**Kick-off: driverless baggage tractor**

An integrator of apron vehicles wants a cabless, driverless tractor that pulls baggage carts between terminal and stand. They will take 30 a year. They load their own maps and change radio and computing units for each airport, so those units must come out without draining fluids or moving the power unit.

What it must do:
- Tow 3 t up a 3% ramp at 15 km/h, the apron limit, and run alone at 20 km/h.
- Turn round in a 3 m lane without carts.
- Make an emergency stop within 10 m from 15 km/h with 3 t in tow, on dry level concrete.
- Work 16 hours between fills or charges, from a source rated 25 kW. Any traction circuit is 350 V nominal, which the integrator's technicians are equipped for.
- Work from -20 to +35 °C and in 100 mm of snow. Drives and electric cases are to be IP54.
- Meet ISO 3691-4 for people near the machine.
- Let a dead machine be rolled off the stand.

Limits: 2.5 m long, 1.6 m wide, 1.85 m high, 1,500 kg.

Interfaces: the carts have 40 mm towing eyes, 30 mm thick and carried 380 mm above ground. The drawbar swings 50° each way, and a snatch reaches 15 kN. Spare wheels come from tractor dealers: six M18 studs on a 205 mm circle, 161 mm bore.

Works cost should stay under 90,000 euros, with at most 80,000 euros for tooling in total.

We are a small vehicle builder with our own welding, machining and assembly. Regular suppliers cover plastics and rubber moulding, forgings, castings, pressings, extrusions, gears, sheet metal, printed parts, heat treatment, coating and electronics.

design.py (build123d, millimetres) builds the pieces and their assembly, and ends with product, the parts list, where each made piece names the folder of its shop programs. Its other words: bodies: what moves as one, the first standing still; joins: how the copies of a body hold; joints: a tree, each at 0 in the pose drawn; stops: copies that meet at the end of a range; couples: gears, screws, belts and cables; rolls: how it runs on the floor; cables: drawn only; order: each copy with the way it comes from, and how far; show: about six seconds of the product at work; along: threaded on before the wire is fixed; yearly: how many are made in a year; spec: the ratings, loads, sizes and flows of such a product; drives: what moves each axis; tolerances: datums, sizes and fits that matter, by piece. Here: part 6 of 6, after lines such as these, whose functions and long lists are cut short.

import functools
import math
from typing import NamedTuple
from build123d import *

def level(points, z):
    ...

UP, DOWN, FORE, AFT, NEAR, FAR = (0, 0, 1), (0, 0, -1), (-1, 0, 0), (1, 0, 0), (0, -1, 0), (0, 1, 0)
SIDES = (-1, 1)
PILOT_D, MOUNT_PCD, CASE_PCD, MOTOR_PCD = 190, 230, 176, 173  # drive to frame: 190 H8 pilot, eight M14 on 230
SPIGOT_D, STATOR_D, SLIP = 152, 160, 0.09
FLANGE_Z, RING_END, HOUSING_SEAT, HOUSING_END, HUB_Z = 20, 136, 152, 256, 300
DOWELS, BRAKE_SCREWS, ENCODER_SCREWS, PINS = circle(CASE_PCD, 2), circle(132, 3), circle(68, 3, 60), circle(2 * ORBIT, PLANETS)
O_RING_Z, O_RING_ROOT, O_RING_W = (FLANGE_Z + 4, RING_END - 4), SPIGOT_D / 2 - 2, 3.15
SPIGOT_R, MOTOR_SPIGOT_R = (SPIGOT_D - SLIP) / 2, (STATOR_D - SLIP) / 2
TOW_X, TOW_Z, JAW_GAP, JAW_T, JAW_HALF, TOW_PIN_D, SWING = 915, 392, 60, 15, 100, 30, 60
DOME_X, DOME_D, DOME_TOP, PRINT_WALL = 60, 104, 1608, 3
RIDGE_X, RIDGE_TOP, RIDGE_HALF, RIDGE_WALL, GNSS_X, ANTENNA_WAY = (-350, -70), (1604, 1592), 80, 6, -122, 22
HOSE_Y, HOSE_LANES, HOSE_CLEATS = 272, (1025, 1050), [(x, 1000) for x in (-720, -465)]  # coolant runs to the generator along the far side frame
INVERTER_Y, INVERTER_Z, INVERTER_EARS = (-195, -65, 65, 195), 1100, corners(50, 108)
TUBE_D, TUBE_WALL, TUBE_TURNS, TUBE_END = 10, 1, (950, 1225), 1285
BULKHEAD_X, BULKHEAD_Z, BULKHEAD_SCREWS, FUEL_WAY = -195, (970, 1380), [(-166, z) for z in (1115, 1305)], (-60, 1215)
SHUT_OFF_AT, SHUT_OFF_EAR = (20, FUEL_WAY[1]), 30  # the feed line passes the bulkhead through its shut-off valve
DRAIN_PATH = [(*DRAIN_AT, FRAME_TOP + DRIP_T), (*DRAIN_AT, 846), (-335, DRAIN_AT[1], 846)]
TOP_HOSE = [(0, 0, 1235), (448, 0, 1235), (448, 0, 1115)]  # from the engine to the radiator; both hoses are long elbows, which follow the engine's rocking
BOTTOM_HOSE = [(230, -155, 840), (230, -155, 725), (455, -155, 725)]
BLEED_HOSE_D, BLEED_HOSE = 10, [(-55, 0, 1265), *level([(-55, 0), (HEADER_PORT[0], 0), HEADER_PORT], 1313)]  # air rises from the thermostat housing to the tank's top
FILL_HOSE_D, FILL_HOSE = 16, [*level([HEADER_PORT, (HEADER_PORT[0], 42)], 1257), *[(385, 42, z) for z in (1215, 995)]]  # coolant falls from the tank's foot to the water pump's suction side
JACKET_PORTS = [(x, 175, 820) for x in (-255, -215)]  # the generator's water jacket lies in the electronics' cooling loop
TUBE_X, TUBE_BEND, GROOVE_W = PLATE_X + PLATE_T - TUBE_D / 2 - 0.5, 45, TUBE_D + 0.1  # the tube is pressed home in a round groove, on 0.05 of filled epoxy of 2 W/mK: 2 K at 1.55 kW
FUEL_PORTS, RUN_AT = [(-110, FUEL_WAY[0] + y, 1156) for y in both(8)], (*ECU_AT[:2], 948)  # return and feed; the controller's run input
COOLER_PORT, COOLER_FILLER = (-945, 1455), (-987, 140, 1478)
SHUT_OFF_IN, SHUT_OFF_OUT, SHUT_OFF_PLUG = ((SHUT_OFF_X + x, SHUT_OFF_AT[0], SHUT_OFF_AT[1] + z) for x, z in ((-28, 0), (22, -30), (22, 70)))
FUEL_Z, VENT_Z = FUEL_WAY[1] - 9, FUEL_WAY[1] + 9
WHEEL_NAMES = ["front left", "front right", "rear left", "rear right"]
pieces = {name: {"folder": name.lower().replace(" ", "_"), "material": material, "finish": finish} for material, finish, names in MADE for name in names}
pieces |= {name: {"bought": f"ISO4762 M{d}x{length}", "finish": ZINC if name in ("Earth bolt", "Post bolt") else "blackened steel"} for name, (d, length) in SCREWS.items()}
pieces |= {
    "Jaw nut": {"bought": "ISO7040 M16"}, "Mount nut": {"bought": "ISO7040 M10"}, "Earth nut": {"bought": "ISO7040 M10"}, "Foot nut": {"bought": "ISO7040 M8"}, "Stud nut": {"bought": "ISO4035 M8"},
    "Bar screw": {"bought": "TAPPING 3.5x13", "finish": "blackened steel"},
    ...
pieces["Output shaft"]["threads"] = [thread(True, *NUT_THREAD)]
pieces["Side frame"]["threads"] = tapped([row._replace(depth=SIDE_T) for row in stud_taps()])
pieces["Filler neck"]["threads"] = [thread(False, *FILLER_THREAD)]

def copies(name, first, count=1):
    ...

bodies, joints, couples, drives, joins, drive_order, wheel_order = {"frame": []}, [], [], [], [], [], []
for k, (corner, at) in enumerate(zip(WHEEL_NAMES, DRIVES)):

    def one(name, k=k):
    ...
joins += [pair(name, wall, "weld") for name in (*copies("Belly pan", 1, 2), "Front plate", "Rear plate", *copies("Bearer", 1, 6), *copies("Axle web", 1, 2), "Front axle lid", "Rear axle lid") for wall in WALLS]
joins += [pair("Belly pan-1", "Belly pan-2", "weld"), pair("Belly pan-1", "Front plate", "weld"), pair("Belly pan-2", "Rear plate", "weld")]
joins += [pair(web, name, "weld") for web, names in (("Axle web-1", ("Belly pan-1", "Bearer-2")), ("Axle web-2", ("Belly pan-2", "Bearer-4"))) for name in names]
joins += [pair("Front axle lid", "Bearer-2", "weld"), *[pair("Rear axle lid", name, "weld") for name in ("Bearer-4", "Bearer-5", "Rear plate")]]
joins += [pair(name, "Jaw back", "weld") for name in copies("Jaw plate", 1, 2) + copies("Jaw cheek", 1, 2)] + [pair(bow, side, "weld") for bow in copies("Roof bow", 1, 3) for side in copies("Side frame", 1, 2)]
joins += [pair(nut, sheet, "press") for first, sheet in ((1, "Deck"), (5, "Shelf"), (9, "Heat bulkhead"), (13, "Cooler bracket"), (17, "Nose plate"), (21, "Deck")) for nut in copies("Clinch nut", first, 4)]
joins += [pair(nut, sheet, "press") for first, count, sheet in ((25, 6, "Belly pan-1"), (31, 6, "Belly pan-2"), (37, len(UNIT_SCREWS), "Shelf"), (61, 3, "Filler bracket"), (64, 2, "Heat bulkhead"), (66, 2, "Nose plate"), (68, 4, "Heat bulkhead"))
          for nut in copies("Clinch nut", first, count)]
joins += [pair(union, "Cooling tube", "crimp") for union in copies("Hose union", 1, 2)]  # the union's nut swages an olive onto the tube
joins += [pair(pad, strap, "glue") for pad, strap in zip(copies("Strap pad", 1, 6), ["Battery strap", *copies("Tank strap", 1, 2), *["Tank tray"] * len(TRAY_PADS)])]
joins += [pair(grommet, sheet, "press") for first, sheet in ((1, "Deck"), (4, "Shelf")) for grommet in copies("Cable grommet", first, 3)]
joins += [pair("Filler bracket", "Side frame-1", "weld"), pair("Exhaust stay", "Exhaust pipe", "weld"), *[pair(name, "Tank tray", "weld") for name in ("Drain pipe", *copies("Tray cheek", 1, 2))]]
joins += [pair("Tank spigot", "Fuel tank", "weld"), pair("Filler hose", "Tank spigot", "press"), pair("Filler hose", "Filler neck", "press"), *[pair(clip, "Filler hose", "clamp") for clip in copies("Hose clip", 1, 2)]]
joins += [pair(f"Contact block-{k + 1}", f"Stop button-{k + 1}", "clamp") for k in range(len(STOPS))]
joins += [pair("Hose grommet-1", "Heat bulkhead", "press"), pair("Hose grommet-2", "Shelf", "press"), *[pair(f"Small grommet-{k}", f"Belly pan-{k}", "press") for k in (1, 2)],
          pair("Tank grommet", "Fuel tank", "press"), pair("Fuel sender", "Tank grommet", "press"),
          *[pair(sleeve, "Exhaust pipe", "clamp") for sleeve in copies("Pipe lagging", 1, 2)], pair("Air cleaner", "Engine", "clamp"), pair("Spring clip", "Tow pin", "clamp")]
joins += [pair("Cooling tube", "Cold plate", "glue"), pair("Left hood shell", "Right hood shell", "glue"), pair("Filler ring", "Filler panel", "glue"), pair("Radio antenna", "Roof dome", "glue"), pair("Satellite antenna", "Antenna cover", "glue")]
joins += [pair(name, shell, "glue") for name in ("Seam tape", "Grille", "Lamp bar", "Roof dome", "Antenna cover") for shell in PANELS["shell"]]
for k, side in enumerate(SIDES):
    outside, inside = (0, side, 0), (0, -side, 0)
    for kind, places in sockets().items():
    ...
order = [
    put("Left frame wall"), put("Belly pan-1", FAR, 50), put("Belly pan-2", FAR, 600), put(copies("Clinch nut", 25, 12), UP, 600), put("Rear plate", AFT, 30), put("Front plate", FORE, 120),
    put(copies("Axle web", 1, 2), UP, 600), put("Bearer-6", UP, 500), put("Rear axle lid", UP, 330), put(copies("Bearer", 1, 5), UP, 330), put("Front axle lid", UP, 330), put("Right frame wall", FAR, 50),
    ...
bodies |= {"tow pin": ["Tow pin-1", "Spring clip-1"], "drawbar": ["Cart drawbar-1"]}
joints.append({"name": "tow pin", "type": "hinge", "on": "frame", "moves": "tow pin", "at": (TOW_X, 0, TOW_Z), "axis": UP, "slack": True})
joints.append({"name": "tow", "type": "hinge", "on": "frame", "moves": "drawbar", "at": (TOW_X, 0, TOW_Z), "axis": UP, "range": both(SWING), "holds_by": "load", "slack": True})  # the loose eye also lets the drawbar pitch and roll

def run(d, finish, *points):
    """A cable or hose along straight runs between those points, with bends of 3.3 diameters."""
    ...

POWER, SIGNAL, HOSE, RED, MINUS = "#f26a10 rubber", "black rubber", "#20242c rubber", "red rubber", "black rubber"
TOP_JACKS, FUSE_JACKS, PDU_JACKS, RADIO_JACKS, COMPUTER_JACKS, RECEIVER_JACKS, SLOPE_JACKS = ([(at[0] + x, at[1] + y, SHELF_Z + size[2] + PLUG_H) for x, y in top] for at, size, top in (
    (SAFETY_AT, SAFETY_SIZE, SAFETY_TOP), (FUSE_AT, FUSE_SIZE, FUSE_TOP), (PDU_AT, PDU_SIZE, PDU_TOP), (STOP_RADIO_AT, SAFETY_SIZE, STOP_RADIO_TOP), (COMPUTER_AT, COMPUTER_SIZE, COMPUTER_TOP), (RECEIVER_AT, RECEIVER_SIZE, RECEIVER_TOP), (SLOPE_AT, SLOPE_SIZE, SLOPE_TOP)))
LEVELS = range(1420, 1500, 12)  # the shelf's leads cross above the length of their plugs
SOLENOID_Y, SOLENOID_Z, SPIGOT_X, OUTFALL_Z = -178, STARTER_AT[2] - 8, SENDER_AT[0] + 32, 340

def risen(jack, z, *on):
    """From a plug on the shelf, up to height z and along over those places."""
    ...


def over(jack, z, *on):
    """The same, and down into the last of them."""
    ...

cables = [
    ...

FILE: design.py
    *[run(5, SIGNAL, *risen(jack, z, (x, ANTENNA_WAY)), (x, ANTENNA_WAY, top)) for jack, z, x, top in ((RECEIVER_JACKS[1], LEVELS[1], GNSS_X - 0.7, 1571), (RECEIVER_JACKS[2], LEVELS[0], DOME_X, 1564))],
    # Hoses; they end at the tips of their spigots, without overlap and clips
    # The electronics' loop takes 2.9 kW: cooler -> cold plate -> generator -> cooler
    run(16, HOSE, *risen((TUBE_X, INVERTER_Y[0], TUBE_END + 30), COOLER_PORT[1], (-900, -150), (COOLER_PORT[0], -150))),
    run(16, HOSE, *over((TUBE_X, INVERTER_Y[3], TUBE_END + 30), 1400, (-853, HOSE_Y, HOSE_LANES[1])), (JACKET_PORTS[1][0], HOSE_Y, HOSE_LANES[1]), (JACKET_PORTS[1][0], HOSE_Y, JACKET_PORTS[1][2]), JACKET_PORTS[1]),
    run(16, HOSE, JACKET_PORTS[0], *risen((JACKET_PORTS[0][0], HOSE_Y, JACKET_PORTS[0][2]), HOSE_LANES[0], (-875, HOSE_Y)), (-875, HOSE_Y, 1330), *level([(-875, 150), (COOLER_PORT[0], 150)], COOLER_PORT[1])),
    *[run(34, HOSE, *points) for points in (TOP_HOSE, BOTTOM_HOSE)],
    run(BLEED_HOSE_D, HOSE, *BLEED_HOSE),
    run(FILL_HOSE_D, HOSE, *FILL_HOSE),
    # Fuel: feed through the valve, and return; the tank's vent and the tray's drain end under the belly
    run(8, HOSE, (SPIGOT_X, FUEL_PORTS[1][1], FUEL_Z), (-400, FUEL_PORTS[1][1], FUEL_Z), (-300, *SHUT_OFF_AT), SHUT_OFF_IN),
    run(8, HOSE, *risen(SHUT_OFF_OUT, FUEL_PORTS[1][2], (SHUT_OFF_OUT[0], FUEL_PORTS[1][1]), FUEL_PORTS[1])),
    run(8, HOSE, FUEL_PORTS[0], (-135, *FUEL_PORTS[0][1:]), (-170, FUEL_PORTS[0][1], FUEL_Z), (SPIGOT_X, FUEL_PORTS[0][1], FUEL_Z)),
    run(8, HOSE, *level([(SPIGOT_X, FUEL_WAY[0]), (-162, FUEL_WAY[0]), (-162, -205)], VENT_Z), (-162, -205, 700), (-178, -205, 560), (-178, -205, OUTFALL_Z)),
    run(16, HOSE, DRAIN_PATH[-1], (-290, *DRAIN_PATH[-1][1:]), (-200, -208, DRAIN_PATH[-1][2] - 10), (-200, -208, OUTFALL_Z)),
]

# Two dowels enter each face of the ring gear at once, so their holes keep close positions to that face and its pilot
DOWEL_POSITION = 0.03
tolerances = {name: {"datums": [(0, CASE_PCD / 2, face), (0, *pilot)], "features": [{"at": p, "size": "H7", "position": DOWEL_POSITION} for z in heights for p in level(DOWELS, z)]} for name, face, pilot, heights in (
    ("Drive flange", FLANGE_Z, (SPIGOT_R, FLANGE_Z + 1), [FLANGE_Z - 6]),
    ("Ring gear", FLANGE_Z, (SPIGOT_D / 2, O_RING_Z[0]), [FLANGE_Z + 6, RING_END - 6]),
    ("Hub housing", RING_END, (SPIGOT_R, RING_END - 1), [RING_END + 6]))}
# Each cheek is screwed to its carrier while the pins' holes are finished through both, and the two stay a marked pair
tolerances["together"] = [[carrier, "Carrier cheek"] for carrier in ("Sun carrier", "Output shaft")]

product = {
    "name": "Cabless driverless baggage tractor",
    "yearly": 30,
    "pieces": pieces,
    "bodies": bodies,
    "joins": joins,
    "tolerances": tolerances,
    "joints": joints,
    "stops": [{"joint": "tow", "at": s * SWING, "between": ["Cart drawbar-1", cheek]} for s, cheek in zip(SIDES, copies("Jaw cheek", 1, 2))],
    "couples": couples,
    "drives": drives,
    "rolls": {"along": FORE, "wheels": [[f"{corner} wheel", f"Tyre-{k + 1}"] for k, corner in enumerate(WHEEL_NAMES)]},
    "cables": cables,
    "order": order,
    "show": [{"move": {"roll": 1500}, "seconds": 2.5}, {"move": {"roll": 2000, "tow": 45}, "seconds": 1}, {"move": {"roll": 2500, "tow": -45}, "seconds": 1.5}, {"move": {"roll": 3000, "tow": 0}, "seconds": 1}],
    "spec": {"size": [2200, 1400, 1640], "grams": 1300000, "volts": 350, "watts": 25000,
             "ip": 54,  # of the drives and the electric cases; the hood itself is vented
             "mates": [["Hub-1", "PCD 205"]],
             "loads": [{"on": "Tow pin-1", "newtons": 15000, "way": AFT}, *[{"joint": f"{corner} wheel", "newton_metres": 1180} for corner in WHEEL_NAMES]]},
}
